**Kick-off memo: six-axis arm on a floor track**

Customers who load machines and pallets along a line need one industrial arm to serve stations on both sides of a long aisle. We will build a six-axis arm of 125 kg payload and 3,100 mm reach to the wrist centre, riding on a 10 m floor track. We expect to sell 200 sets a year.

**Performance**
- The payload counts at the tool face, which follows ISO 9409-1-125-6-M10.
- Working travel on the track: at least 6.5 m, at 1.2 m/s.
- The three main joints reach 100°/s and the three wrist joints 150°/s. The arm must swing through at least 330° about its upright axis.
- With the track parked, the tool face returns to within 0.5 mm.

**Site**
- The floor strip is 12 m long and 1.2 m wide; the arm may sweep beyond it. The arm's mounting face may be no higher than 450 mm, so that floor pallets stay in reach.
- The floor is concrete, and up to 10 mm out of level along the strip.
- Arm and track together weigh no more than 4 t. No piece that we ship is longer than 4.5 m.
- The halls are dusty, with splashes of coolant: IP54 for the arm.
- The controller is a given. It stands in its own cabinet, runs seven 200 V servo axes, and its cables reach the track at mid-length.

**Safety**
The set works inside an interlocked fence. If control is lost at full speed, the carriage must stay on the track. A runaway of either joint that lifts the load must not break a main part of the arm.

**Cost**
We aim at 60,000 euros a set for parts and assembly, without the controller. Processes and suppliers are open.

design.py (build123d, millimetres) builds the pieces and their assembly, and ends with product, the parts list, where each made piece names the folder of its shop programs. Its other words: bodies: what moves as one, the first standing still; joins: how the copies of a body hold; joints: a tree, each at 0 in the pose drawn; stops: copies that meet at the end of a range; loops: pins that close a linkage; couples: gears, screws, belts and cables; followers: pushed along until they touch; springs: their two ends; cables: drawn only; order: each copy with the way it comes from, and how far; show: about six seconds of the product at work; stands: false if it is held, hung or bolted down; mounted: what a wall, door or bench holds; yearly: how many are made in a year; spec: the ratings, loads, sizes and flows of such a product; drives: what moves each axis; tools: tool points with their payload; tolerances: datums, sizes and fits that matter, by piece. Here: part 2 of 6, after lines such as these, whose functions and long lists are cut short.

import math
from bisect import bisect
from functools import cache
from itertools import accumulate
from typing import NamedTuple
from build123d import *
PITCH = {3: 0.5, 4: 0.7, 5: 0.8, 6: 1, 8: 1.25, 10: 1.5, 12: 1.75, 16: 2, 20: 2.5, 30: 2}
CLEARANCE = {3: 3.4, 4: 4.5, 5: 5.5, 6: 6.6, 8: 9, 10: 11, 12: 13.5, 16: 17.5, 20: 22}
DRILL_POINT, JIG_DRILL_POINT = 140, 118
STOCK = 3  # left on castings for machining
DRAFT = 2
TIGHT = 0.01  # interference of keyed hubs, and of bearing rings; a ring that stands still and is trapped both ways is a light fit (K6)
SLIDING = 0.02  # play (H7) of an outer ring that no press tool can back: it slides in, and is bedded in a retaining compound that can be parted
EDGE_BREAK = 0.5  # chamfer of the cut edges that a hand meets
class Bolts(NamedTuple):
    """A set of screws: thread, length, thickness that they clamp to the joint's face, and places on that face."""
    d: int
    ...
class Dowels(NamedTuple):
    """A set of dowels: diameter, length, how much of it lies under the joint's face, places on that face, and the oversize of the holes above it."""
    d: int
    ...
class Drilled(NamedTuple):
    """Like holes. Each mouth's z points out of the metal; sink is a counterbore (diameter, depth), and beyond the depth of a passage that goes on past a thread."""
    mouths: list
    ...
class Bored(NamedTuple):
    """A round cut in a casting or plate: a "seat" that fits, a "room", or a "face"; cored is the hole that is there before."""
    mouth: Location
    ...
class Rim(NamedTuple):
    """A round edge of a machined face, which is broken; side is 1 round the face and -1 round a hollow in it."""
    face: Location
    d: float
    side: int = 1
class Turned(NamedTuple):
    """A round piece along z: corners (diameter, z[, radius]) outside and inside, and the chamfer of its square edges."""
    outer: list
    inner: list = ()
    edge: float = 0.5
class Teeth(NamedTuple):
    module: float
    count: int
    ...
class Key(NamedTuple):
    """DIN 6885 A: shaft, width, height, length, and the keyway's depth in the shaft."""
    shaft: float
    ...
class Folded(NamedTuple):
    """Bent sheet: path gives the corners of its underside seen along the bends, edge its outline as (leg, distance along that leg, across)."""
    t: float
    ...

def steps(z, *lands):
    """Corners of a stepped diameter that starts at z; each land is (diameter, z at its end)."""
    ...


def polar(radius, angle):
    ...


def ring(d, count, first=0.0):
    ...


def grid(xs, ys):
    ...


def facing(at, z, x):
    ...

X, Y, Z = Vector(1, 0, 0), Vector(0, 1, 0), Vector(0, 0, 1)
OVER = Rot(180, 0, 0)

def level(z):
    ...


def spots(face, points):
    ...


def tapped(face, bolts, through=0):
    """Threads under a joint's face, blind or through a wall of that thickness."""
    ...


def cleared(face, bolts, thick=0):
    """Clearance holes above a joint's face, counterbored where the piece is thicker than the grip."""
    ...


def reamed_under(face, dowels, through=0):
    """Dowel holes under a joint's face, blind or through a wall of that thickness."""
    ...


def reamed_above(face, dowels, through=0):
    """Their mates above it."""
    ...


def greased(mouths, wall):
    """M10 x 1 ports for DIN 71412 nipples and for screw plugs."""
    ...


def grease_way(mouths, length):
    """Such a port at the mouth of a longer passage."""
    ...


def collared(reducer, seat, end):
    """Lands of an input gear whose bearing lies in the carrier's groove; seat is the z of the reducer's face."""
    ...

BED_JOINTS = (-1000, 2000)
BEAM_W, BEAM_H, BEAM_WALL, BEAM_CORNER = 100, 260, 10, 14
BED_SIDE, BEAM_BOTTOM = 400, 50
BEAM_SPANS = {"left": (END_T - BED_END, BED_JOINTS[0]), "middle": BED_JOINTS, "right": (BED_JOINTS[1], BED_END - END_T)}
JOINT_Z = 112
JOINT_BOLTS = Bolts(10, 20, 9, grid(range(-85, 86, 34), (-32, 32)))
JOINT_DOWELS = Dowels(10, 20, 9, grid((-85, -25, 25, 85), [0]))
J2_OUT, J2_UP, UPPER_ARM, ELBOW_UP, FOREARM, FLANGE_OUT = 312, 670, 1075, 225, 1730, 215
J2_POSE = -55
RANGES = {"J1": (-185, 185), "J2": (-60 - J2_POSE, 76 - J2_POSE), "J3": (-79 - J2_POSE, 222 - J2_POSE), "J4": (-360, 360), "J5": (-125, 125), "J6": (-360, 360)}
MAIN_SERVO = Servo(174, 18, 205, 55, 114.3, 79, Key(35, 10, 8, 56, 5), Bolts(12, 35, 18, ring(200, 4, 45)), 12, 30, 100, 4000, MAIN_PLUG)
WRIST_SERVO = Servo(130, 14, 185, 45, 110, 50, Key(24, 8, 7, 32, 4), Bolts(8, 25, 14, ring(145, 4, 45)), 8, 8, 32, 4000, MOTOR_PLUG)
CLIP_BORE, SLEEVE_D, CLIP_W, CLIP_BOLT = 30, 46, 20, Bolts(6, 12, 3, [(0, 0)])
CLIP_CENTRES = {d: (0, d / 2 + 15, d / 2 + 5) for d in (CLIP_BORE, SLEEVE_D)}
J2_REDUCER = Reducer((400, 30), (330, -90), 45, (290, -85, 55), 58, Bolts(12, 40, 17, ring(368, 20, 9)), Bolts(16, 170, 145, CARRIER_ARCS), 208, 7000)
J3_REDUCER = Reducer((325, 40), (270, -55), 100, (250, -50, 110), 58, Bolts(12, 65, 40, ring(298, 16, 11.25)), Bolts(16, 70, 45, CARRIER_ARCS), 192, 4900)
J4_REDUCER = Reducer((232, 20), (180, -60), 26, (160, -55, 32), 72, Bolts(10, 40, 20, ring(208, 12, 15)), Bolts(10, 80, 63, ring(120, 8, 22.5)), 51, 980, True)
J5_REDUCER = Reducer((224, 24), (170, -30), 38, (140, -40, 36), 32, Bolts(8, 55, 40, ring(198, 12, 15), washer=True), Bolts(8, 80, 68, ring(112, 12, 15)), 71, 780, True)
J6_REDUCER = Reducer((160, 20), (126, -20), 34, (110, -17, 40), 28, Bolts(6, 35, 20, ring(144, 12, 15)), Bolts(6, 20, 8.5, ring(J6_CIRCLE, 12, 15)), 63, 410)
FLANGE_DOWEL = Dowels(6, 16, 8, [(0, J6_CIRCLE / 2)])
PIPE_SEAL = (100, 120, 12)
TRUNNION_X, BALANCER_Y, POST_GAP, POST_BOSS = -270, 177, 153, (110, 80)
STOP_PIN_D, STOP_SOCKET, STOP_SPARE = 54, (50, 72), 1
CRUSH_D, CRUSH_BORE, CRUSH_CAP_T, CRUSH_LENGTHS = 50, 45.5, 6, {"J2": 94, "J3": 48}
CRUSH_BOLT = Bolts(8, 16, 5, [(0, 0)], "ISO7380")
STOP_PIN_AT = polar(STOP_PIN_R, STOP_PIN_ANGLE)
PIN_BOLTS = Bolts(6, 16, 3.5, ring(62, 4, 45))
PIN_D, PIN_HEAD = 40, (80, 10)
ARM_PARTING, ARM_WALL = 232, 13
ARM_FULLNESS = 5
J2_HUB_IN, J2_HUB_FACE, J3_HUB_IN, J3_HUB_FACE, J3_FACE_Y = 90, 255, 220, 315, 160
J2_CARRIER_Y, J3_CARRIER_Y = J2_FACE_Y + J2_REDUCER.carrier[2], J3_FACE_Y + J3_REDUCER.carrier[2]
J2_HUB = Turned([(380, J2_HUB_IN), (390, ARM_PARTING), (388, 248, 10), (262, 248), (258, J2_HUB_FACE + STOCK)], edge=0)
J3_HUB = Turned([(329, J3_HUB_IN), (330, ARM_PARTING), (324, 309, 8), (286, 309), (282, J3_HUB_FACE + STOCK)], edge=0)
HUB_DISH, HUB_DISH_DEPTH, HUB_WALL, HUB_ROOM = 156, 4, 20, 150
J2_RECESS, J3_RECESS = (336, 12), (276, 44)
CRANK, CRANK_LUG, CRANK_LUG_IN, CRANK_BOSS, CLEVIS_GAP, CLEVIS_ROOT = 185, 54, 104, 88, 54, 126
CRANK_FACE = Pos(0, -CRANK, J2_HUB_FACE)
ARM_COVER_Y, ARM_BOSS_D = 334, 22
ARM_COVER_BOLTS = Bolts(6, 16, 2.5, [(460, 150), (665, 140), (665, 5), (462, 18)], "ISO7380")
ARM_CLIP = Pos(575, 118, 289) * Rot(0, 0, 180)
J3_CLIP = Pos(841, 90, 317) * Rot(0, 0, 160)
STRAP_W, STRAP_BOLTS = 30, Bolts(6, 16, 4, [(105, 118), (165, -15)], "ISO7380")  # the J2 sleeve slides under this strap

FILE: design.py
ARM_BORES = [Bored(level(J2_HUB_IN) * OVER, *J2_RECESS, HUB_ROOM - 4, "room"), Bored(level(J2_HUB_IN + 12) * OVER, J2_REDUCER.carrier[0], J2_CARRIER_Y - J2_HUB_IN - 12, HUB_ROOM - 4),
             Bored(Pos(UPPER_ARM, 0, J3_HUB_IN) * OVER, J3_RECESS[0], J3_RECESS[1] - STOCK, 252, "room"),
             Bored(Pos(UPPER_ARM, 0, J3_HUB_IN + J3_RECESS[1] - STOCK) * OVER, J3_RECESS[0], STOCK, HUB_ROOM - 4, "room"),
             Bored(Pos(UPPER_ARM, 0, J3_HUB_IN + J3_RECESS[1]) * OVER, J3_REDUCER.carrier[0], J3_CARRIER_Y - J3_HUB_IN - J3_RECESS[1], HUB_ROOM - 4),
             Bored(level(J2_HUB_FACE + STOCK), 262, STOCK, HUB_DISH - 4, "face"), Bored(CRANK_FACE * level(STOCK), 92, STOCK, 0, "face"),
             Bored(Pos(UPPER_ARM, 0, J3_HUB_FACE + STOCK), 286, STOCK, HUB_DISH - 4, "face")]
ARM_RIMS = [*(rim for face, hub in ((level(J2_HUB_FACE), J2_HUB), (Pos(UPPER_ARM, 0, J3_HUB_FACE), J3_HUB)) for rim in (Rim(face, hub.outer[-1][0] + 1), Rim(face, HUB_DISH + 2.5, -1))),
            Rim(CRANK_FACE, CRANK_BOSS), Rim(level(J2_HUB_IN) * OVER, J2_RECESS[0], -1), Rim(Pos(UPPER_ARM, 0, J3_HUB_IN) * OVER, J3_RECESS[0], -1)]
ARM_HOLES = [cleared(level(J2_CARRIER_Y), J2_REDUCER.carrier_bolts), cleared(Pos(UPPER_ARM, 0, J3_CARRIER_Y), J3_REDUCER.carrier_bolts), tapped(CRANK_FACE, PIN_BOLTS)]
J3_STOP_R, J3_STOP_ANGLE, J3_EAR, J3_EAR_Y = 212, 131, 43, 306
J3_STOP_AT = polar(J3_STOP_R, J3_STOP_ANGLE)
STOP_BOSS = Turned([(80, J2_HUB_IN), (88, ARM_PARTING), (64, ARM_PARTING + 12)], edge=0)
STOP_PIN_FACE, J3_STOP_FACE = Pos(*STOP_PIN_AT, J2_HUB_IN) * OVER, Pos(UPPER_ARM, 0) * Pos(*J3_STOP_AT, J3_HUB_IN) * OVER
ARM_BORES += [Bored(face, *STOP_SOCKET) for face in (STOP_PIN_FACE, J3_STOP_FACE)]
ARM_PADS, ARM_PAD_Y = [(745, -10), (857, -30)], 306
ARM_JIG_HOLES = [Drilled([CRANK_FACE], PIN_D, J2_HUB_FACE - J2_HUB_IN, "ream", True), *(tapped(level(ARM_COVER_Y), bolts) for bolts in (ARM_COVER_BOLTS, STRAP_BOLTS)),
                 *(tapped(clip, CLIP_BOLT) for clip in (ARM_CLIP, J3_CLIP))]

# ------------------------------------------------------------------------ balancer (z from the trunnions toward the arm)
BALANCER_BACK, BALANCER_FLOOR, BALANCER_MOUTH, BALANCER_BOSS = -245, -231, 170, (84, 150)
BALANCER_DRUM = Turned([(90, BALANCER_BACK - 4), (166, BALANCER_BACK - 2), (176, BALANCER_BACK + 1), (290, BALANCER_BACK + 5, 45), (290, BALANCER_MOUTH + 2), (240, BALANCER_MOUTH + STOCK)], edge=0)
BALANCER_ROOM = Turned([(96, BALANCER_BACK - 50), (96, BALANCER_FLOOR), (250, BALANCER_FLOOR, 14), (250, BALANCER_MOUTH + 70)], edge=0)
BALANCER_FOOT, BALANCER_FOOT_H, BALANCER_FEET = (32, 50, 6), 40, [facing((side * 62, -110, -40), -Y, X) for side in (-1, 1)]
BALANCER_BORES = [Bored(level(BALANCER_MOUTH + STOCK), 294, STOCK, 248, "face"), Bored(level(BALANCER_MOUTH), 254, 6, 248),
                  Bored(level(BALANCER_BACK - 5) * OVER, 200, 5, 94, "face")]
BALANCER_BOLTS = Bolts(10, 35, 14, ring(272, 12, 15))
BALANCER_CAP_D, BALANCER_CAP_BOLTS = 160, Bolts(6, 10, 3, grid((-62, 62), [0]), "ISO7380")
# Wrapped bushes, ISO 3547: pressed into their seats they close to 40.02, and leave 0.06 round the ground pins and the chromed rod (f7).
BUSH_D, BUSH_WALL, BUSH_TIGHT, TRUNNION_BUSH, LONG_BUSH, JOURNAL_D = 44, 1.99, 0.06, 20, 40, 39.96
BUSH = (BUSH_D + BUSH_TIGHT - 2 * BUSH_WALL, BUSH_D + BUSH_TIGHT)
BUSH_SEATS = [Bored(facing((side * BALANCER_BOSS[1], 0, 0), X * side, Y), BUSH_D, 28) for side in (1, -1)]
BALANCER_HOLES = [tapped(level(BALANCER_MOUTH), BALANCER_BOLTS), tapped(level(BALANCER_BACK) * OVER, BALANCER_CAP_BOLTS)]
SPRINGS = {"Outer": (22, 242, 6), "Middle": (17, 190, 7.5), "Inner": (13, 148, 9.5)}  # wire, outside, working coils; the middle one is wound left-handed
SPRING_PRELOAD = 208  # together 72 N/mm: 14.9 kN with the arm upright, 27.1 kN with it right forward; the preset, peened wire works between 465 and 845 MPa (Wahl)
SPRING_STEP, PISTON_T, PISTON_HUB, COVER_SPIGOT, COVER_FRONT = 7, 14, 60, 4, 25
SPRING_SPIGOTS = [outside - 2 * wire - 2 for wire, outside, _ in SPRINGS.values()]  # each centres one spring and is the seat of the next
COVER_INSIDE, GUIDE_D, GUIDE_BORE, GUIDE_END = -COVER_SPIGOT - len(SPRINGS) * SPRING_STEP, 64, 42, -155
BALANCER_COVER = Turned(steps(COVER_INSIDE, *((d, COVER_INSIDE + k * SPRING_STEP) for k, d in enumerate(SPRING_SPIGOTS[::-1], 1)), (253.9, 0), (290, 14), (240, COVER_FRONT)),
                        steps(COVER_INSIDE, (GUIDE_D, COVER_FRONT)), 1)
# The rod runs in a bush at each end of its guide, and holds the piston clear of the case. Both lie beyond the length that the cover's press fit squeezes.
GUIDE_NOSE, GUIDE_TIGHT, CHROME = COVER_FRONT + 15 + LONG_BUSH, 0.06, 0.01
ROD_GUIDE = Turned(steps(GUIDE_END, (GUIDE_D + 6, COVER_INSIDE), (GUIDE_D + GUIDE_TIGHT, COVER_FRONT), (GUIDE_D - 4, GUIDE_NOSE)),
                   steps(GUIDE_END, (BUSH_D, GUIDE_END + LONG_BUSH), (GUIDE_BORE, GUIDE_NOSE - LONG_BUSH), (BUSH_D, GUIDE_NOSE)), 1)
PISTON = Turned([(232, 0), (246, 7), (246, PISTON_T), *steps(PISTON_T, *((d, PISTON_T + k * SPRING_STEP) for k, d in enumerate(SPRING_SPIGOTS, 1)), (108, PISTON_HUB))],
                steps(0, (76, 38), (30.1, PISTON_HUB)), 1)
PISTON_NUT = (30, 46, 32.6)
CRANK_REACH = J2_OUT - TRUNNION_X
PISTON_BEHIND = CRANK_REACH - CRANK - BALANCER_FLOOR - 3  # from the eye's centre
EYE_R, EYE_W, EYE_SHANK = 46, 50, (60, 95)
EYE_HOLES = [Drilled([facing((-EYE_SHANK[1], 0, EYE_W / 2), -X, Y)], 30, 44, "tap", False, None, PITCH[30])]
EYE_SEAT = Bored(level(EYE_W), BUSH_D, EYE_W + 0.5)
ROD_SHOULDER = PISTON_HUB - PISTON_BEHIND
PISTON_ROD = Turned(steps(-PISTON_BEHIND, (30, ROD_SHOULDER), (JOURNAL_D - 2 * CHROME, -EYE_SHANK[1]), (27, 5 - EYE_SHANK[1]), (30, 40 - EYE_SHANK[1])), edge=1.2)
TRUNNION_PIN = Turned(steps(-POST_BOSS[1] - 23, (JOURNAL_D, 0), PIN_HEAD), edge=1)
CRANK_PIN = Turned(steps(CRANK_LUG_IN + 4 - J2_HUB_FACE, (JOURNAL_D, 0), PIN_HEAD), edge=1)
PIN_HOLES = [cleared(level(0), PIN_BOLTS, PIN_HEAD[1]), grease_way([level(PIN_HEAD[1])], 12)]
# Grease from a nipple in each pin's head comes out in the middle of its bush, and drives dirt out at both ends
PIN_FEEDS = {"Trunnion": -POST_BOSS[1] - 14, "Crank": BALANCER_Y - J2_HUB_FACE}
PIN_WAYS = {pin: [Drilled([level(PIN_HEAD[1])], 8, PIN_HEAD[1] - z + 3, tip=JIG_DRILL_POINT), Drilled([facing((PIN_D / 2, 0, z), X, Z)], 3, PIN_D / 2, tip=JIG_DRILL_POINT)]
            for pin, z in PIN_FEEDS.items()}
CRANK_AT = Vector(J2_OUT - polar(CRANK, J2_POSE)[0], BALANCER_Y, J2_UP + polar(CRANK, J2_POSE)[1])
TRUNNION_AT = Vector(TRUNNION_X, BALANCER_Y, J2_UP)
ROD_OUT = (CRANK_AT - TRUNNION_AT).length
SPRING_SEATS = {size: (ROD_OUT - PISTON_BEHIND + PISTON_T + k * SPRING_STEP, BALANCER_MOUTH - COVER_SPIGOT - k * SPRING_STEP) for k, size in enumerate(SPRINGS)}

# ------------------------------------------------------------------------ elbow (from the J3 axis)
J3_SEAT = facing((0, J3_FACE_Y, 0), Y, X)
J3_MOTOR_DEPTH, J3_PAD = 130, 184
J3_MOTOR_SEAT = J3_SEAT * level(-J3_MOTOR_DEPTH) * OVER
# The mould parts at the housing's flat left side. Drum, neck and gear case draw to the right of it, the rim and the stop's lug to the left.
ELBOW_PARTING, ELBOW_DRAFT = 120, 1
ELBOW_RIGHT, ELBOW_LEFT = (facing((0, ELBOW_PARTING, 0), Y * side, X) for side in (-1, 1))
ELBOW_DRUM = Turned([(200, -116), (244, -116, 12), (308, -72, 20), (312, ELBOW_PARTING - J3_FACE_Y)], edge=0)
ELBOW_RIM = Turned([(340, ELBOW_PARTING - J3_FACE_Y), (338, STOCK)], edge=0)
ELBOW_ROOM = Turned([(102, -160), (106, -98, 4), (190, -98, 20), (259, -60, 6), (264, 30)], edge=0)
ELBOW_BOSS = (36, 34, 26)
ELBOW_TAB, ELBOW_TAB_H, ELBOW_TAB_ANGLE = (40, 48, 14, 164), 36, 110
J3_DRAIN, DRAIN_BOSS = J3_MOTOR_SEAT * Pos(0, -108), (24, 17, 60)  # grease goes in at the upper arm's hub, through the reducer, and out here
J3_STOP_SEAT_R, J3_STOP_SEAT_H, J3_LUG_R, J3_LUG_H, J3_LUG_ROOT = 202, 47, (150, 230), 74, 24
J3_STOP_LEAD = STOP_SPARE + math.degrees(math.asin((CRUSH_LENGTHS["J3"] + STOP_PIN_D / 2) / J3_STOP_R))
J3_LUG_SIDES = {side: J2_POSE + J3_STOP_ANGLE - 90 + end - side * J3_STOP_LEAD for end, side in zip(RANGES["J3"], (1, -1))}
J3_LUG = [(*polar(radius, angle), 3) for side, angle in J3_LUG_SIDES.items() for radius in J3_LUG_R[::side]]
J3_LUG_TOP = ELBOW_LEFT * Rot(0, 0, sum(J3_LUG_SIDES.values()) / 2 + 180) * level(J3_LUG_H)
J3_STOP_SEATS = [ELBOW_LEFT * Rot(0, 0, angle) * facing((J3_STOP_SEAT_R, 0, 0), Y * side, Z) * Rot(0, ELBOW_DRAFT, 0) * Pos(J3_STOP_SEAT_H, 0) for side, angle in J3_LUG_SIDES.items()]
REDUCER_WAY = Turned([(300, STOCK), (344, STOCK, 3), (348, 50)], edge=0)
MOTOR_WALL_X, GEAR_ROOM_X, GEARBOX_FACE_X, GEAR_COVER_T = 170, 195, 290, 40
WRIST_MOTORS = {"J4": (-100, 75), "J5": (-80, -60), "J6": (40, 75)}  # beside and above the forearm's axis
MOTOR_WALL = [(-170, -130, 14), (-140, -130, 30), (20, -300), (20, -340), (125, -340), (125, 145), (-170, 145, 14)]
GEAR_CASE = [(0, 0, 98), (*WRIST_MOTORS["J6"], 42), (*WRIST_MOTORS["J4"], 42), (*WRIST_MOTORS["J5"], 42)]
GEAR_CASE_WALL = 23
# Gear case and drum are joined by a hollow neck, and below it by a hollow knee that widens to the whole case (x forward, y up).
# With the payload a J1 start leaves under 45 MPa in their blends and moves the flange 2 mm; weight sags it 1 mm.
ELBOW_NECK, NECK_T = [(-95, -95, 16), (95, -95, 16), (108, -40, 20), (170, -20), (190, 188), (30, 188, 30), (-20, 95, 30), (-95, 95, 16)], 93
ELBOW_KNEE, KNEE_FOOT = [(134, -100, 14), (302, 96), (302, 380), (162, 380), (162, 88, 12), (134, 80, 12)], [(30, -300, 10), (111, -300, 10)]
KNEE_ROOM, KNEE_WALL, KNEE_DEPTH = [(160, -36), (279, 100), (160, 84)], 24, 185
KNEE_FLOOR = facing((0, 0, 100), -Z, X) * Rot(37, 0, 0)
NECK_ROOM = [(152, 20, 12), (200, 20, 12), (264, 96, 12), (264, 122, 12), (172, 122, 14), (172, 166, 16), (30, 166, 11), (120, 96, 100)]
KNEE_WINDOW = ELBOW_RIGHT * Pos(200, 54)
KNEE_WINDOW_D = 56


def on_forearm(x):
    """The frame across the forearm's axis, x from J3: z forward, x to the left, y up."""
    return facing((x, 0, ELBOW_UP), X, Y)


WRIST_MOTOR_SEATS = {axis: on_forearm(MOTOR_WALL_X) * Pos(*at) * OVER for axis, at in WRIST_MOTORS.items()}
BEARINGS = {"6002": (15, 32, 9), "6202": (15, 35, 11), "6805": (25, 37, 7), "6906": (30, 47, 9), "6910": (50, 72, 12), "6914": (70, 100, 16)}
BOTH_RINGS_TIGHT = ["6805"]  # it loses 0.017 of its clearance, and is C4 (0.023 at least); the others are C3
SEALS = {"Pipe seal": PIPE_SEAL, "Gear cover seal": (70, 90, 10), "J4 wheel seal": (50, 65, 8), "J5 wheel seal": (30, 42, 7), "Wheel cap": (0, 22, 7), "Bell seal": (50, 68, 8),
         "J4 tube seal": (30, 40, 7), "J5 tube seal": (15, 24, 7), "Neck seal": (50, 65, 8), "Cartridge seal": (20, 28, 6), "Cheek seal": (70, 90, 10), "Sealing cap": (0, 72, 9), "Flange cap": (0, 30, 6)}
REAR_BEARING_X, REAR_BOSS_D, PINION_HOLE = 194, 58, 80
MOTOR_LANDS = [(326, 158, 12, -27, -82), (182, 160, 12, -99, 52)]
GEAR_COVER_BOLTS = Bolts(10, 45, 28, [*(polar(110, a) for a in (-90, -45, 0)), (88, 98), (-30, 129), (-120, 125), (-153, 65), (-138, -35), (-105, -108)])
GEAR_COVER_DOWELS = Dowels(10, 24, 12, [polar(110, -33), (-75, 128.5)])
HOOD_BOLTS = Bolts(6, 16, 2, grid([182], (-130, 70)), "ISO7380")
STAY_BOLTS = Bolts(6, 25, 14, grid([40], (-24, -48)))
BACK_BOLTS = Bolts(6, 16, 2, grid((-20, -190), [-36]), "ISO7380")
COVER_BACK_X, COVER_STEP_X, COVER_TOP, COVER_BOTTOM, COVER_LEFT, COVER_RIGHT, COVER_T = -117, -88, ELBOW_UP + 145, -198, 123, -268, 2
STAY = (-210, 49, -56, -16)  # y from and to, z from and to
STAY_FACE = facing((-J3_PAD / 2, 0, 0), -X, Y) * OVER
STAY_LAND, STAY_LAND_DEPTH = (60, 66, 11, -J3_PAD / 2 - 30, -36), 20
WALL_STOCK = MOTOR_WALL_X - ELBOW_KNEE[3][0]  # at the parting; the draft leaves STOCK at the far edge
ELBOW_BORES = [Bored(J3_SEAT * level(STOCK + 2), 342, STOCK + 2, 258, "face"), Bored(J3_SEAT, J3_REDUCER.spigot[0], 57, 258),
               Bored(J3_MOTOR_SEAT * level(STOCK + 4), 252, STOCK + 4, 102, "face"), Bored(J3_MOTOR_SEAT, MAIN_SERVO.pilot, 12, 102),
               *(cut for seat in WRIST_MOTOR_SEATS.values() for cut in (Bored(seat, PINION_HOLE, 32, kind="room"), Bored(seat, WRIST_SERVO.pilot, 11, PINION_HOLE))),
               Bored(on_forearm(REAR_BEARING_X + 9), BEARINGS["6906"][1] + SLIDING, 9), Bored(on_forearm(REAR_BEARING_X), 42, 2, kind="room")]


def seen_from_behind(x, points):
    """Mouths on a face that looks backward, at (y, z)."""
    return [facing((x, y, z), -X, Y) for y, z in points]


WALL_BACK = Pos(MOTOR_WALL_X - WALL_STOCK, ELBOW_PARTING) * Rot(0, 0, ELBOW_DRAFT) * Pos(0, -ELBOW_PARTING)
ELBOW_PORTS = [WALL_BACK * at for at in seen_from_behind(0, [(3, 140), (3, 186)])]
# The harness passes above the stop pin's way, along the gear case; a bracket leads it out through the gap that the upper arm leaves at both ends of J3
HARNESS_Z = 212
ELBOW_CLIP = facing((230, ELBOW_PARTING, HARNESS_Z - CLIP_CENTRES[CLIP_BORE][1]), Y, -X)
SLEEVE_BRACKET_T = 6
SLEEVE_BOLTS = Bolts(8, 25, SLEEVE_BRACKET_T, grid([275], (-122, -152)))
SHELF_Y, SHELF_Z, SHELF_FOOT = ELBOW_PARTING + SLEEVE_BRACKET_T, HARNESS_Z - CLIP_CENTRES[SLEEVE_D][2], 108
BRACKET_CLIPS = [Pos(x, y, SHELF_Z) * Rot(0, 0, heading) * Pos(0, -CLIP_CENTRES[SLEEVE_D][1]) for x, y, heading in ((315, 365, 128), (345, 240, 90))]
SLEEVE_BRACKET = Folded(SLEEVE_BRACKET_T, 8, [(SHELF_Y, SHELF_FOOT), (SHELF_Y, SHELF_Z - SLEEVE_BRACKET_T), (SHELF_Y + 285, SHELF_Z - SLEEVE_BRACKET_T)],
                        [(0, 0, -255), (1, 30, -255), (1, 80, -325), (1, 200, -325), (1, 235, -295), (1, 250, -300), (1, 285, -335), (1, 285, -355), (1, 230, -398), (1, 70, -398), (1, 30, -345),
                         (0, 40, -345), (0, 0, -295)],
                        [(0, -z - SHELF_FOOT, -x, CLEARANCE[8]) for x, z in SLEEVE_BOLTS.points])
SLEEVE_BRACKET_HOLES = [tapped(Rot(0, 0, -90) * clip, CLIP_BOLT, SLEEVE_BRACKET_T) for clip in BRACKET_CLIPS]
ELBOW_CLAMPS = [Drilled([ELBOW_LEFT * Rot(0, 0, ELBOW_TAB_ANGLE) * Pos(176, 0, ELBOW_TAB_H)], 9, ELBOW_TAB_H, through=True),
                Drilled([J3_LUG_TOP * Pos(218, 0)], 9, J3_LUG_H + J3_LUG_ROOT, through=True),
                greased(ELBOW_PORTS, GEAR_ROOM_X - MOTOR_WALL_X + WALL_STOCK)]  # they hold it on the mill
ELBOW_HOLES = [tapped(J3_SEAT, J3_REDUCER.case_bolts), tapped(J3_MOTOR_SEAT, MAIN_SERVO.bolts), tapped(on_forearm(GEARBOX_FACE_X), GEAR_COVER_BOLTS),
               reamed_under(on_forearm(GEARBOX_FACE_X), GEAR_COVER_DOWELS), grease_way([J3_DRAIN], 52)]
ELBOW_JIG_HOLES = [*(tapped(seat, WRIST_SERVO.bolts) for seat in WRIST_MOTOR_SEATS.values()), tapped(level(COVER_TOP), HOOD_BOLTS), tapped(ELBOW_CLIP, CLIP_BOLT),
                   tapped(STAY_FACE, STAY_BOLTS)._replace(mouths=seen_from_behind(-J3_PAD / 2, STAY_BOLTS.points)),
                   tapped(ELBOW_LEFT, SLEEVE_BOLTS), *(tapped(seat, CRUSH_BOLT) for seat in J3_STOP_SEATS)]
STAY_HOLES = [cleared(STAY_FACE, STAY_BOLTS, -J3_PAD / 2 - COVER_BACK_X)._replace(mouths=seen_from_behind(COVER_BACK_X, STAY_BOLTS.points)),
              tapped(STAY_FACE, BACK_BOLTS)._replace(mouths=seen_from_behind(COVER_BACK_X, BACK_BOLTS.points))]
COVER_CHAMFER = 66
COVER_BACK = Folded(COVER_T, 2, [(0, COVER_BOTTOM), (-64, COVER_BOTTOM), (COVER_BACK_X, -145), (COVER_BACK_X, 76), (COVER_STEP_X, 105), (COVER_STEP_X, COVER_TOP)],
                    [(0, 0, COVER_RIGHT), (4, 264 - COVER_CHAMFER, COVER_RIGHT), (4, 265, COVER_RIGHT + COVER_CHAMFER + 1), (4, 265, COVER_LEFT - 3), (4, 262, COVER_LEFT),
                     (4, 122, COVER_LEFT), (4, 118, 100), (4, 52, 100), (4, 30, 40), (0, 0, 40)],
                    [(2, z + 145, y, CLEARANCE[6]) for y, z in BACK_BOLTS.points] + [(4, 145, 90, 7), (4, 56, 58, 7)])
COVER_HOOD = Folded(COVER_T, 2, [(COVER_RIGHT, COVER_BOTTOM), (COVER_RIGHT, COVER_TOP - COVER_CHAMFER), (COVER_RIGHT + COVER_CHAMFER, COVER_TOP), (COVER_LEFT, COVER_TOP), (COVER_LEFT, 232)],
                    [(0, -2, -60), (1, 20, -60), (1, 88, -170), (2, 5, -170), (2, 25, -200), (3, 52, -200), (3, 88, -118), (3, 138, -70), (3, 138, 90), (0, 304, 90), (0, 275, 119), (0, 52, 119), (0, -2, 65)],
                    [(2, y - COVER_RIGHT - COVER_CHAMFER, -x, CLEARANCE[6]) for x, y in HOOD_BOLTS.points] + [(0, 162, 69, 7)])

# Wrist gearbox and shafts (z along the forearm, from J3)
# At the amplifiers' limit the shafts carry 45, 33 and 25 N m, and their keys bear with 20, 30 and 62 MPa.
SHAFT_KEYS = {"J4": Key(50, 14, 9, 40, 5.5), "J5": Key(30, 8, 7, 32, 4), "J6": Key(15, 5, 5, 32, 3)}
WHEEL_TEETH = {"J6": Teeth(2, 50, 208, 228), "J5": Teeth(2, 65, 232, 252), "J4": Teeth(2, 90, 256, 276)}
J6_SHOULDER, J6_WEB, SHAFT_WASHER = 215, 4, (6.4, 17, 3)  # a screw draws the J6 shaft onto this shoulder in its wheel; the two tubes lie between shoulders
SHAFT_BOLT = Bolts(6, 20, J6_WEB + SHAFT_WASHER[2], [(0, 0)])
# Each wheel's hardened hub runs in a lip seal of the piece round it, and a cap closes the J6 wheel: keyways and shafts lie behind them, on the dry side.
WHEELS = {"J6": Turned(steps(REAR_BEARING_X, (30 + TIGHT, 203), (35, 208), (104, 228), (35, 232), (30 + TIGHT, 251)),
                       steps(REAR_BEARING_X, (SEALS["Wheel cap"][1], J6_SHOULDER - J6_WEB), (11, J6_SHOULDER), (15, 251))),
          "J5": Turned(steps(232, (134, 252), (56, 256), (50 + TIGHT, 292)), steps(232, (47 + SLIDING, 241), (SEALS["J5 wheel seal"][1], 250), (36, 253), (24, 256), (30, 292))),
          "J4": Turned(steps(256, (184, 276), (78, 290), (70 + TIGHT, 341)), steps(256, (72 + SLIDING, 268), (SEALS["J4 wheel seal"][1], 278), (53, 294), (40, 297), (50, 341)))}
WRIST_PINION_TEETH = {axis: Teeth(2, 35, wheel.z0 - MOTOR_WALL_X - 1, wheel.z1 - MOTOR_WALL_X + 1) for axis, wheel in WHEEL_TEETH.items()}
WRIST_DRAW_BOLT, WRIST_WASHER = Bolts(8, 20, 5, [(0, 0)]), (9, 28, 3)
WRIST_PINIONS = {axis: Turned(steps(12, (44, teeth.z0), (74, teeth.z1)), steps(12, (24, WRIST_SERVO.shaft_length + 2), (32, teeth.z1)))
                 for axis, teeth in WRIST_PINION_TEETH.items()}
FOREARM_FROM, BELL_FROM, J4_FACE_X = GEARBOX_FACE_X + GEAR_COVER_T, 1310, 1500
J4_SOCKET = (-110, -55)
J4_INPUT = Turned(steps(J4_SOCKET[0], *collared(J4_REDUCER, 0, 26)), steps(J4_SOCKET[0], (50, J4_SOCKET[1]), (44, 26)))

# Each shaft is pressed into its wheel. In its hub at the wrist it is a close sliding fit (g5), since the aluminium forearm grows 0.4 more than it does when warm.
SHAFT_PLAY, END_FLOAT, MITRE_SHOULDER = 0.015, 0.5, 54
SHAFTS = {"J4": (50, 34, WHEELS["J4"].inner[-2][1], J4_FACE_X + J4_SOCKET[1] - END_FLOAT), "J5": (30, 18, WHEELS["J5"].inner[-2][1], FOREARM - MITRE_SHOULDER - END_FLOAT),
          "J6": (15, 0, J6_SHOULDER, FOREARM - 14)}  # outside, bore, from, to
TUBE_ROUND = {"J6": "J5", "J5": "J4"}  # a lip seal in each tube's mouth runs on the shaft within
# Each inner shaft carries oil-filled bushes that run in the tube round it, with the play that a drawn bore needs, so that it does not whirl.
STEADY_BUSHES = {axis: Turned(steps(0, (SHAFTS[tube][1] - 0.3, 25)), steps(0, (SHAFTS[axis][0] + 0.05, 25))) for axis, tube in TUBE_ROUND.items()}
STEADY_BUSHES_X = {"J6": (710, 1200), "J5": (955,)}

FOREARM_LENGTH = BELL_FROM - FOREARM_FROM
FOREARM_BOLTS, BELL_BOLTS = Bolts(12, 50, 25, ring(192, 8, 22.5), washer=True), Bolts(10, 50, 25, ring(112, 8, 22.5), washer=True)
FOREARM_SPIGOTS, SPIGOT_LENGTH, FOREARM_FLANGE = (130, 84), 4, 220
FOREARM_SKIN = Turned([(100, -SPIGOT_LENGTH - 0.5), (FOREARM_FLANGE, -2), (FOREARM_FLANGE, 27), (164, 28, 4), (148, 190, 400), (146, 700, 900), (156, FOREARM_LENGTH + 2),
                       (50, FOREARM_LENGTH + SPIGOT_LENGTH + 0.5)], edge=0)
FOREARM_ROOM = Turned([(112, -70), (112, 20), (138, 50), (128, 190), (128, 920), (64, 948), (64, FOREARM_LENGTH + 60)], edge=0)
FOREARM_PAD = (135, 330, 50, 96)  # from, to, width, height above the axis
FOREARM_SHOULDERS = [(OVER, FOREARM_SPIGOTS[0] - 0.05), (level(FOREARM_BOLTS.grip), 167), (level(FOREARM_LENGTH), FOREARM_SPIGOTS[1] - 0.05)]
FOREARM_HOLES = [cleared(level(0), FOREARM_BOLTS), tapped(level(FOREARM_LENGTH), BELL_BOLTS)]
GEAR_COVER_PORTS = spots(level(GEAR_COVER_T), [(-118, 40), (-108, -70)])
GEAR_COVER_BORES = [Bored(OVER, 90, GEAR_COVER_T, 0, "room"), Bored(OVER, BEARINGS["6914"][1] + SLIDING, BEARINGS["6914"][2], 90), Bored(level(GEAR_COVER_T), FOREARM_SPIGOTS[0], 6, 90)]
GEAR_COVER_HOLES = [cleared(level(0), GEAR_COVER_BOLTS, GEAR_COVER_T), tapped(level(GEAR_COVER_T), FOREARM_BOLTS), greased(GEAR_COVER_PORTS, GEAR_COVER_T)]
BELL_LENGTH = J4_FACE_X - BELL_FROM  # a casting of its own, so that the forearm goes between the lathe's centres
BELL_PORTS = [Rot(0, 0, side * 57) * facing((79.4, 0, 55), X, Y) for side in (1, -1)]
BELL_SEAL_SEAT = Bored(OVER, SEALS["Bell seal"][1], 15, 60)
BELL_HOLES = [cleared(level(0), BELL_BOLTS), tapped(level(BELL_LENGTH), J4_REDUCER.case_bolts), greased(BELL_PORTS, 10)]
BELL_CAST = Turned([(155, -STOCK), (160, 100, 50), (232, 150, 25), (236, BELL_LENGTH + STOCK)],
                   [(62, -STOCK), (64, 25), (138, 25, 2), (142, 108, 20), (172, 128), (175, BELL_LENGTH + STOCK)], 0)
BELL_BORES = [Bored(level(BELL_LENGTH + STOCK), 240, STOCK, 170, "face"), Bored(level(BELL_LENGTH), J4_REDUCER.spigot[0], 61, 170),
              Bored(level(-STOCK) * OVER, 160, STOCK, 60, "face"), Bored(OVER, FOREARM_SPIGOTS[1], 6, 60)]

# ------------------------------------------------------------------------ wrist (from its centre)
WRIST_BACK = J4_FACE_X + J4_REDUCER.carrier[2] - FOREARM
WRIST_NOSE, J5_CARRIER_Y, CARTRIDGE_Y, CHEEK_IN, CHEEK_OUT, RING_IN, SECOND_SHAFT_X, J6_FACE_X = 51, -58, 85, 88, 120, -64, 110, 160
J5_PILOT = 4
J5_FACE_Y = J5_CARRIER_Y + J5_REDUCER.carrier[1]


def along_wrist(x):
    return facing((x, 0, 0), X, Y)


def to_left(y, x=0, z=0):
    return facing((x, y, z), Y, X)


def to_right(y):
    return facing((0, y, 0), -Y, X)


WRIST_NECK = Turned([(174, WRIST_BACK - 4), (174, -180, 6), (146, -166), (88, -130, 40), (88, WRIST_NOSE)], edge=2)
WRIST_NECK_ROOM = Turned([(84, -240), (84, -180), (58, -140), (58, -65), (68, -60), (68, 80)], edge=0)
NECK_SEAL_X, NOSE_BORE = -78, BEARINGS["6910"][1] + SLIDING
WRIST_HEAD = Turned([(152, J5_CARRIER_Y - J5_PILOT - STOCK), (152, -39, 4), (100, -39), (100, 36, 20), (84, 52, 20), (84, CARTRIDGE_Y + STOCK)])
WRIST_HEAD_ROOM = Turned([(76, -100), (76, -10), (56, 28), (40, 34), (40, 120)], edge=0)
CARTRIDGE_D, CARTRIDGE_BOLTS = 46, Bolts(5, 35, 26, ring(57, 6))
CARTRIDGE = Turned(steps(38, (CARTRIDGE_D - 0.04, CARTRIDGE_Y), (70 + TIGHT, 119)), steps(38, (32, 47), (24, 103), (SEALS["Cartridge seal"][1], 109.9), (32, 119)))  # 0.1 of end float
CARTRIDGE_HOLES = [cleared(level(CARTRIDGE_Y), CARTRIDGE_BOLTS, 119 - CARTRIDGE_Y)]
CROSS_SHAFT, CROSS_KEY, CROSS_KEYS_Z = Turned(steps(14, (15 + TIGHT, 47), (SEALS["Cartridge seal"][0], 110), (15 + TIGHT, 143.5))), Key(15, 5, 5, 20, 3), (27, 131)
WRIST_BODY_BORES = [Bored(along_wrist(WRIST_BACK - 4) * OVER, J4_REDUCER.carrier[0], 4, 84), Bored(along_wrist(WRIST_NOSE), SEALS["Neck seal"][1], WRIST_NOSE - NECK_SEAL_X, 58, "room"),
                    Bored(along_wrist(WRIST_NOSE), NOSE_BORE, WRIST_NOSE + 68, SEALS["Neck seal"][1]),
                    Bored(to_right(J5_CARRIER_Y - J5_PILOT - STOCK), 154, STOCK, 76, "face"), Bored(to_right(J5_CARRIER_Y - J5_PILOT), J5_REDUCER.carrier[0], J5_PILOT, 76),
                    Bored(to_left(CARTRIDGE_Y + STOCK), 86, STOCK, 40, "face"), Bored(to_left(CARTRIDGE_Y), CARTRIDGE_D, 60, 40)]
WRIST_BODY_HOLES = [tapped(along_wrist(WRIST_BACK) * OVER, J4_REDUCER.carrier_bolts), tapped(to_right(J5_CARRIER_Y), J5_REDUCER.carrier_bolts),
                    tapped(to_left(CARTRIDGE_Y), CARTRIDGE_BOLTS)]
SIDE_TEETH, IDLER_TEETH = Teeth(2, 32, 124, 140), Teeth(2, 31, 124, 138)
SIDE_GEAR = Turned(steps(120, (32, 124), (68, 140), (32, 144)), steps(120, (15, 144)))
SIDE_SHIM, SIDE_WASHER = (15, 21, 1), (6.6, 22, 2)  # a screw clamps washer, gear, shim and the bearing's inner ring against the shaft's shoulder
SIDE_BOLT, CROSS_END = Bolts(6, 12, SIDE_WASHER[2] + 0.5, [(0, 0)]), level(CROSS_SHAFT.outer[-1][1])
IDLER = Turned(steps(124, (66, 138)), steps(124, (31, 127), (35 - TIGHT, 138)))
IDLER_AT = (SECOND_SHAFT_X / 2, math.sqrt((SIDE_TEETH.radius + IDLER_TEETH.radius) ** 2 - (SECOND_SHAFT_X / 2) ** 2))
IDLER_PIN = Turned(steps(100, (12.03, CHEEK_OUT), (20, 127), (15, 137.5)))
IDLER_BOLT, IDLER_END = Bolts(6, 12, SHAFT_WASHER[2] + 0.5, [(0, 0)]), level(IDLER_PIN.outer[-1][1])
SMALL_MITRE, LARGE_MITRE = Teeth(2, 20, 14, 20), Teeth(2.5, 27, 25.5, 33.75)  # z0, z1: the pitch cone's ends, from its apex
J5_STUB_KEY = Key(20, 6, 6, 22, 3.5)
MITRE_HUBS = {"small": (steps(22, (29, 30), (25 + TIGHT, 38)), steps(12, (15, 38))),
              "long": (steps(22, (29, 30), (25 + TIGHT, 38), (24.8, 50)), steps(12, (15, 50))),
              "hollow": (steps(36, (56, 44), (50 + TIGHT, 98)), steps(24, (37 - TIGHT, 37), (33, 40), (27, MITRE_SHOULDER), (30, 98))),
              "large": (steps(36, (40, 55)), steps(24, (20, 55)))}  # hub and bore
J5_INPUT = Turned(steps(28, (20 + TIGHT, 55), *collared(J5_REDUCER, -J5_FACE_Y, 128)))
J6_INPUT = Turned(steps(16, (15 + TIGHT, 38), *collared(J6_REDUCER, J6_FACE_X - SECOND_SHAFT_X, 86)))
WRIST_RING = [(0, 0, 112), (135, -35, 20), (135, 35, 20)]
WRIST_CHEEK = [(-68, -42, 12), (-28, -84, 12), (118, -84, 12), (158, -42, 12), (158, 42, 12), (118, 84, 12), (-28, 84, 12), (-68, 42, 12)]
WRIST_SNOUT = Turned([(60, 77), (160, 125, 12), (160, J6_FACE_X + STOCK)])
SNOUT_RIM = Rim(along_wrist(J6_FACE_X), WRIST_SNOUT.outer[-1][0])
WRIST_SNOUT_ROOM = Turned(steps(85, (54, 142), (120, 190)), edge=3)
WRIST_BRIDGE, BRIDGE_BOSS = [(SECOND_SHAFT_X, 0, 32), (138, -22, 18), (138, 22, 18)], (84, 58)
SIDE_COVER_H, SIDE_COVER_ROOM_H = 45, 34
SIDE_COVER_ROOM = [(0, 0, 46), (55, -30, 39), (SECOND_SHAFT_X, 0, 39), (55, 30, 39)]
SIDE_COVER_BOLTS = Bolts(6, 45, 32, [(x, side * y) for x, y in ((-50, 38), (-12, 68), (122, 58)) for side in (1, -1)])
# Lip seals in the neck and the cartridges part the wrist into three grease rooms, each with a nipple and, across the room, an outlet plug: the spur gears'; from the dome through
# the J5 reducer to the mitre gears in the body; and the snout, with the last mitre pair and the J6 reducer. The hollow mitre gear's key is bedded in liquid gasket.
SIDE_COVER_PORTS = spots(level(SIDE_COVER_H), [(-20, 15), (125, -15)])
DOME_PORT, BODY_PORT = level(64), OVER * level(50)
SNOUT_PORTS = [Rot(angle, 0, 0) * facing((132, 80, 0), Y, X) for angle in (60, -120)]
WRIST_BODY_PORTS, HOUSING_PORTS = greased([BODY_PORT], 16), grease_way(SNOUT_PORTS, 55)
SIDE_COVER_HOLES = [cleared(level(0), SIDE_COVER_BOLTS, SIDE_COVER_H), greased(SIDE_COVER_PORTS, SIDE_COVER_H - SIDE_COVER_ROOM_H)]
HOUSING_BORES = [Bored(to_right(J5_FACE_Y), J5_REDUCER.spigot[0], RING_IN - J5_FACE_Y + 1, 164), Bored(to_left(CHEEK_OUT), BEARINGS["6914"][1], 17, 84),
                 Bored(to_left(CHEEK_OUT - 17), 90, 16, 84), Bored(to_left(CHEEK_OUT, SECOND_SHAFT_X), 72, CHEEK_OUT - CARTRIDGE_Y, 40, "room"),
                 Bored(to_left(CARTRIDGE_Y, SECOND_SHAFT_X), CARTRIDGE_D, 75, 40),
                 Bored(along_wrist(J6_FACE_X + STOCK), 162, STOCK, 120, "face"), Bored(along_wrist(J6_FACE_X), J6_REDUCER.spigot[0], 21, 54)]
HOUSING_HOLES = [tapped(to_right(J5_FACE_Y), J5_REDUCER.case_bolts), tapped(to_left(CHEEK_OUT), SIDE_COVER_BOLTS),
                 Drilled([to_left(CHEEK_OUT, *IDLER_AT)], 12, 22, "ream"), tapped(to_left(CARTRIDGE_Y, SECOND_SHAFT_X), CARTRIDGE_BOLTS),
                 tapped(along_wrist(J6_FACE_X), J6_REDUCER.case_bolts)]
DOME_CAST = Turned([(224, -STOCK), (222, 26, 4), (178, 26, 4), (156, 63, 10), (120, 64)], [(164, -STOCK), (162, 13), (152, 15), (136, 54, 8), (0, 56), (0, 64)], 0)
DOME_BORES = [Bored(level(-STOCK) * OVER, 228, STOCK, 160, "face"), Bored(OVER, J5_REDUCER.spigot[0] + 0.1, 16, 148)]
DOME_HOLES = [cleared(level(0), J5_REDUCER.case_bolts._replace(grip=16), 26), greased([DOME_PORT], 9)]
TOOL_FLANGE_T = FLANGE_OUT - J6_FACE_X - J6_REDUCER.carrier[2]
TOOL_FLANGE = Turned(steps(-4, (160, TOOL_FLANGE_T)), steps(-4, (J6_REDUCER.carrier[0], 0), (30, TOOL_FLANGE_T - 8), (80, TOOL_FLANGE_T)), 0.8)  # ISO 9409-1-125-6-M10, with its recess 80 H7 x 8
TOOL_FLANGE_HOLES = [cleared(level(0), J6_REDUCER.carrier_bolts, TOOL_FLANGE_T), Drilled(spots(level(TOOL_FLANGE_T), ring(125, 6)), 10, TOOL_FLANGE_T + 4, "tap", True, None, PITCH[10]),
                     Drilled([Pos(0, 62.5, TOOL_FLANGE_T)], 10, TOOL_FLANGE_T + 4, "ream", True), reamed_above(level(0), FLANGE_DOWEL, TOOL_FLANGE_T)]


# ======================================================================== sketches and features
FLOOR = (Align.CENTER, Align.CENTER, Align.MIN)
ROOF = (Align.CENTER, Align.CENTER, Align.MAX)


def traced(corners, closed=True):
    """Lines and arcs through corners (x, y[, radius])."""
    points, runs = [Vector(c[0], c[1]) for c in corners], []
    for k, corner in enumerate(corners):
        here = points[k]
        if len(corner) < 3:
            runs.append([here])
            continue
        back, on = (points[k - 1] - here).normalized(), (points[(k + 1) % len(points)] - here).normalized()
        half = math.acos(back.dot(on)) / 2
        reach = corner[2] / math.tan(half)
        runs.append([here + back * reach, here + (back + on).normalized() * (corner[2] / math.sin(half) - corner[2]), here + on * reach])
    return linked(runs, closed)


def linked(runs, closed=True):
    """Edges through points and three-point arcs, with lines between them."""
    edges = []
    for k, run in enumerate(runs):
        if len(run) == 3:
            edges.append(Edge.make_three_point_arc(*run))
        after = runs[(k + 1) % len(runs)][0]
        if (closed or k + 1 < len(runs)) and (after - run[-1]).length > 1e-6:
            edges.append(Edge.make_line(run[-1], after))
    return edges


def upward(edges):
    face = Face(Wire(edges))
    return face if face.normal_at().Z > 0 else Face(Wire([edge.reversed() for edge in reversed(edges)]))


def outline(corners):
    return upward(traced(corners))


def belt_line(discs, grow=0):
    """The outline that wraps discs (x, y, radius), listed anticlockwise."""
    def normal(a, b):
        return math.degrees(math.atan2(b[1] - a[1], b[0] - a[0]) - math.acos((a[2] - b[2]) / math.dist(a[:2], b[:2])))

    runs = []
    for k, disc in enumerate(discs):
        start = normal(discs[k - 1], disc)
        turn = (normal(disc, discs[(k + 1) % len(discs)]) - start) % 360
        runs.append([Vector(disc[:2]) + Vector(polar(disc[2] + grow, start + turn * f)) for f in (0, 0.5, 1)])
    return upward(linked(runs))


def chamfered(chain, edge, side):
    """A turned chain as (radius, z[, fillet]), with its square outside edges broken; side is 1 outside and -1 in a bore."""
    points = [Vector(d / 2, z) for d, z, *_ in chain]
    points = [points[0] - X * side * 99, *points, points[-1] - X * side * 99]
    corners = []
    for before, here, after, given in zip(points, points[1:], points[2:], chain):
        come, go = (here - before).normalized(), (after - here).normalized()
        if edge and here.X and len(given) < 3 and come.cross(go).Z * side > 0.9999:
            cut = min(edge, 0.45 * (here - before).length, 0.45 * (after - here).length)
            corners += [(p.X, p.Y) for p in (here - come * cut, here + go * cut)]
        else:
            corners.append((here.X, here.Y, *given[2:]))
    return corners


def half_section(piece, at=Location()):
    inner = chamfered(piece.inner, piece.edge, -1) if piece.inner else [(0, piece.outer[0][1]), (0, piece.outer[-1][1])]
    return at * (Plane.XZ * outline(chamfered(piece.outer, piece.edge, 1) + inner[::-1]))


def hole_section(holes):
    r, core, bottom = holes.d / 2, holes.drill_d / 2, holes.drill_depth
    mouth = [(holes.sink[0] / 2, 1), (holes.sink[0] / 2, -holes.sink[1]), (r, -holes.sink[1])] if holes.sink else [(r, 1)]
    if holes.through:
        end = [(r, -holes.depth - 0.5), (0, -holes.depth - 0.5)]
    else:
        end = [(r, -holes.depth), (core, -holes.depth), (core, -bottom), (0, -bottom - core / math.tan(math.radians(holes.tip / 2)))]
    return Plane.XZ * outline([(0, 1), *mouth, *end])


def drill(*sets):
    """Cuts sets of holes in the part that is being built."""
    for holes in sets:
        with Locations(*holes.mouths):
            add(Solid.revolve(hole_section(holes), 360, Axis.Z), mode=Mode.SUBTRACT)


LEAD_IN = 0.8


def bore(*cuts):
    """Cuts faces, rooms and seats in the part that is being built; a seat has a lead-in."""
    for cut in cuts:
        mouth = [(cut.d, -LEAD_IN), (cut.d + 2 * LEAD_IN, 0), (cut.d + 2 * LEAD_IN, 0.5)] if cut.kind == "seat" else [(cut.d, 0.5)]
        revolve(half_section(Turned([(cut.d, -cut.depth), *mouth], edge=0), cut.mouth), cut.mouth.z_axis, mode=Mode.SUBTRACT)


def break_rims(*rims):
    """Chamfers round edges of the part that is being built."""
    for rim in rims:
        corners = [(rim.d / 2 + rim.side * (out - EDGE_BREAK), z) for out, z in ((-1, 1), (2, 1), (2, -2))]
        revolve(rim.face * (Plane.XZ * outline(corners)), rim.face.z_axis, mode=Mode.SUBTRACT)


def slab(face, height, edge=0, draft=DRAFT):
    """A drafted extrusion with a rounded top edge."""
    with BuildPart() as block:
        extrude(face, height, taper=draft)
        if edge:
            fillet(block.faces().sort_by(Axis((0, 0, 0), face.normal_at()))[-1].edges(), edge)
    return block.part


def web(face, thickness, edge=5):
    """A wall of even thickness with rounded edges."""
    with BuildPart() as wall:
        extrude(face, thickness)
        ends = wall.faces().sort_by(Axis((0, 0, 0), face.normal_at()))
        fillet(ends[0].edges() + ends[-1].edges(), edge)
    return wall.part


def blend(casting, radius):
    """Fillets the seam that the last feature made with the casting."""
    fillet(casting.edges(Select.NEW), radius)


def oblong(w, h, radius=0, x=0, y=0):
    return [(x + a * w / 2, y + b * h / 2, radius)[:3 if radius else 2] for a, b in ((-1, -1), (1, -1), (1, 1), (-1, 1))]


def octagon(square, across_corners):
    a, b = square / 2, across_corners / math.sqrt(2) - square / 2
    return [(x, y, 6) for x, y in ((a, -b), (a, b), (b, a), (-b, a), (-a, b), (-a, -b), (-b, -a), (b, -a))]


def hub_keyway(key, z):
    return level(z) * outline(oblong(key.roof, key.w, x=key.roof / 2))


def key_seat(key, z):
    """The floor of a shaft's keyway, on its +x side."""
    return facing((key.floor, 0, z), X, Z) * belt_line([(side * (key.length - key.w) / 2, 0, key.w / 2) for side in (-1, 1)])


def flank(teeth, count, radius, pressure):
    """(radius, half the tooth's angle) from root to tip of an involute tooth."""
    base = radius * math.cos(pressure)
    involute = lambda r: math.tan(a := math.acos(min(base / r, 1))) - a
    half = math.pi / 2 / count - teeth.backlash / 4 / radius + involute(radius)
    low, tip = max(base, radius - 1.25 * teeth.module), radius + 1.15 * teeth.module
    return [(r, math.degrees(half - involute(r))) for r in (low + (tip - low) * f for f in (0, 0.1, 0.3, 0.6, 1))]


def tooth_gaps(teeth):
    """The gaps between a gear's teeth; a tooth stands on +x."""
    side = flank(teeth, teeth.count, teeth.radius, math.atan(math.tan(math.radians(20)) / math.cos(math.radians(teeth.helix))))
    step, root = 360 / teeth.count, teeth.radius - 1.25 * teeth.module
    near, far = [Vector(polar(r, a)) for r, a in side], [Vector(polar(r, step - a)) for r, a in side]
    floor = [[far[0]], [Vector(polar(root, step - side[0][1]))], [Vector(polar(root, side[0][1]))], [near[0]]]
    gap = upward([Edge.make_spline(near), Edge.make_line(near[-1], far[-1]), Edge.make_spline(far[::-1]), *linked(floor, False)])
    return [Pos(0, 0, teeth.z0) * Rot(0, 0, step * k) * gap for k in range(teeth.count)]


def on_back_cone(teeth, height, angle, scale):
    """A point of a mitre gear, height above its pitch cone, on the back cone at that share of the cone's length."""
    return Vector(*polar(teeth.radius + height / math.sqrt(2), angle), teeth.radius - height / math.sqrt(2)) * scale


def mitre_section(teeth, hub, bore_corners):
    """Half section of a mitre gear, its apex at the origin and its hub toward +z."""
    toe = teeth.z0 / teeth.z1
    rim = [on_back_cone(teeth, h * teeth.module, 0, s) for h, s in ((-1.6, toe), (1, toe), (1, 1), (-1.6, 1))]
    inner = [(bore_corners[0][0], rim[0].Z), *bore_corners[1:]]
    return Plane.XZ * outline([(p.X, p.Z) for p in rim] + [(hub[0][0] / 2, rim[-1].Z)] + [(d / 2, z) for d, z in hub[1:] + inner[::-1]])


def mitre_gaps(teeth):
    virtual = teeth.radius * math.sqrt(2)
    side = [(r - virtual, a * math.sqrt(2)) for r, a in flank(teeth, teeth.count * math.sqrt(2), virtual, math.radians(20))]
    side = [(-1.25 * teeth.module, side[0][1]), *side[2:]]
    corners = side + [(h, 360 / teeth.count - a) for h, a in side[::-1]]
    middle = 180 / teeth.count
    flat = [on_back_cone(teeth, h, middle, 1) + Vector(polar(teeth.radius + h / math.sqrt(2), middle + 90)) * math.radians(a - middle) * 1.06 for h, a in corners]
    gap = Solid.make_loft([Wire.make_polygon([p * s for p in flat]) for s in (teeth.z0 / teeth.z1 - 0.02, 1.02)], ruled=True)
    return [gap.rotate(Axis.Z, 360 * k / teeth.count) for k in range(teeth.count)]


class Leg(NamedTuple):
    """One flat of a bent sheet: where its corner lies in the blank and in the piece, its straight part in the blank, and the bend after it."""
    corner: float
    frame: Location
    start: float
    end: float
    angle: float
    allowance: float


def k_factor(sheet):
    return 0.38 if sheet.radius <= sheet.t else 0.43


def legs(sheet):
    points, out, corner, start = [Vector(x, 0, z) for x, z in sheet.path], [], 0, 0
    for k, (a, b) in enumerate(zip(points, points[1:])):
        way = (b - a).normalized()
        on = (points[k + 2] - b).normalized() if k + 2 < len(points) else way
        angle = math.atan2(-way.cross(on).Y, way.dot(on))
        setback = (sheet.radius + sheet.t * (angle > 0)) * math.tan(abs(angle) / 2)
        end, allowance = corner + (b - a).length - setback, abs(angle) * (sheet.radius + k_factor(sheet) * sheet.t)
        out.append(Leg(corner, facing(a, way.cross(Y), way) * Pos(-corner, 0), start, end, math.degrees(angle), allowance))
        start, corner = end + allowance, end + allowance - setback
    return out


def blank(sheet):
    flats = legs(sheet)
    face = outline([(flats[leg].corner + along, across) for leg, along, across in sheet.edge])
    return Face(face.outer_wire(), [Wire.make_circle(d / 2, Plane((flats[leg].corner + along, across, 0))) for leg, along, across, d in sheet.holes])


def strip(sheet, start, end):
    return (Sketch() + blank(sheet)) & outline(oblong(end - start, 9000, x=(start + end) / 2))


def flats(sheet):
    """The undersides of a bent sheet's flats, in place."""
    return [leg.frame * face for leg in legs(sheet) for face in strip(sheet, leg.start - 9 * (not leg.start), leg.end + 9 * (not leg.angle)).faces()]


def bends(sheet):
    """(section, axis, angle) of each bend."""
    for leg in legs(sheet)[:-1]:
        zone = strip(sheet, leg.end, leg.end + leg.allowance).bounding_box()
        section = facing((leg.end, zone.center().Y, sheet.t / 2), X, Y) * outline(oblong(zone.size.Y, sheet.t))
        centre = facing((leg.end, 0, sheet.t + sheet.radius), -Y, X) if leg.angle > 0 else facing((leg.end, 0, -sheet.radius), Y, X)
        yield leg.frame * section, (leg.frame * centre).z_axis, abs(leg.angle)


def arm_section(x, y0, y1, z0, z1):
    """The upper arm's outline at x: nearly square, widest at the parting and drafted both ways from it."""
    y, half, edges = (y0 + y1) / 2, (y1 - y0) / 2, []
    for high in (z1 - ARM_PARTING, z0 - ARM_PARTING):
        lean = math.tan(math.radians(DRAFT)) * abs(high)
        turns = [k * math.pi / 400 for k in range(401)]
        rise = [abs(math.sin(t)) ** (2 / ARM_FULLNESS) if 0 < k < 400 else 0 for k, t in enumerate(turns)]
        fine = [(x, y + (half - lean * r) * math.copysign(abs(math.cos(t)) ** (2 / ARM_FULLNESS), math.cos(t)), ARM_PARTING + high * r) for t, r in zip(turns, rise)]
        run = [0, *accumulate(math.dist(a, b) for a, b in zip(fine, fine[1:]))]
        places = [(bisect(run, s := run[-1] * k / 12) - 1, s) for k in range(1, 12)]
        between = [Vector(fine[i]) + (Vector(fine[i + 1]) - Vector(fine[i])) * ((s - run[i]) / (run[i + 1] - run[i])) for i, s in places]
        ways = [Vector(0, -lean, way * high).normalized() * (run[-1] / 12) for way in (1, -1)]
        edges.append(Edge.make_spline([Vector(fine[0]), *between, Vector(fine[-1])], ways, parameters=list(range(13)), scale=False))
    return Face(Wire(edges))


def arm_sections(rows, wall=0, count=20):
    """Sections at even steps, on curves that pass through the rows without overshooting them."""
    rows = [(x, y0 + wall, y1 - wall, z0 + wall, z1 - wall) for x, y0, y1, z0, z1 in rows]
    rates = [[(v - u) / (b[0] - a[0]) for u, v in zip(a, b)] for a, b in zip(rows, rows[1:])]
    slopes = [rates[0], *([2 * p * q / (p + q) if p * q > 0 else 0 for p, q in zip(a, b)] for a, b in zip(rates, rates[1:])), rates[-1]]
    sections = []
    for i in range(count):
        x = rows[0][0] + (rows[-1][0] - rows[0][0]) * i / (count - 1)
        k = min(bisect([row[0] for row in rows], x), len(rows) - 1) - 1
        h = rows[k + 1][0] - rows[k][0]
        t = (x - rows[k][0]) / h
        sections.append(arm_section(*((1 + 2 * t) * (1 - t) ** 2 * a + t * (1 - t) ** 2 * h * p + t * t * (3 - 2 * t) * b + t * t * (t - 1) * h * q
                                      for a, b, p, q in zip(rows[k], rows[k + 1], slopes[k], slopes[k + 1]))))
    return sections


# ======================================================================== the bed
def beam_holes(section, side):
    """Threads and dowel holes for the joint plates in a beam's outer wall; side is -1 for the near beam."""
    start, end = BEAM_SPANS[section]

    def mouths(points):
        return [facing((x - start, side * BEAM_W / 2, JOINT_Z + dz - BEAM_BOTTOM - BEAM_H / 2), Y * side, X) for joint in BED_JOINTS for dx, dz in points if start < (x := joint + dx) < end]

    return [holes(level(0), like, BEAM_WALL)._replace(mouths=mouths(like.points)) for holes, like in ((tapped, JOINT_BOLTS), (reamed_under, JOINT_DOWELS))]
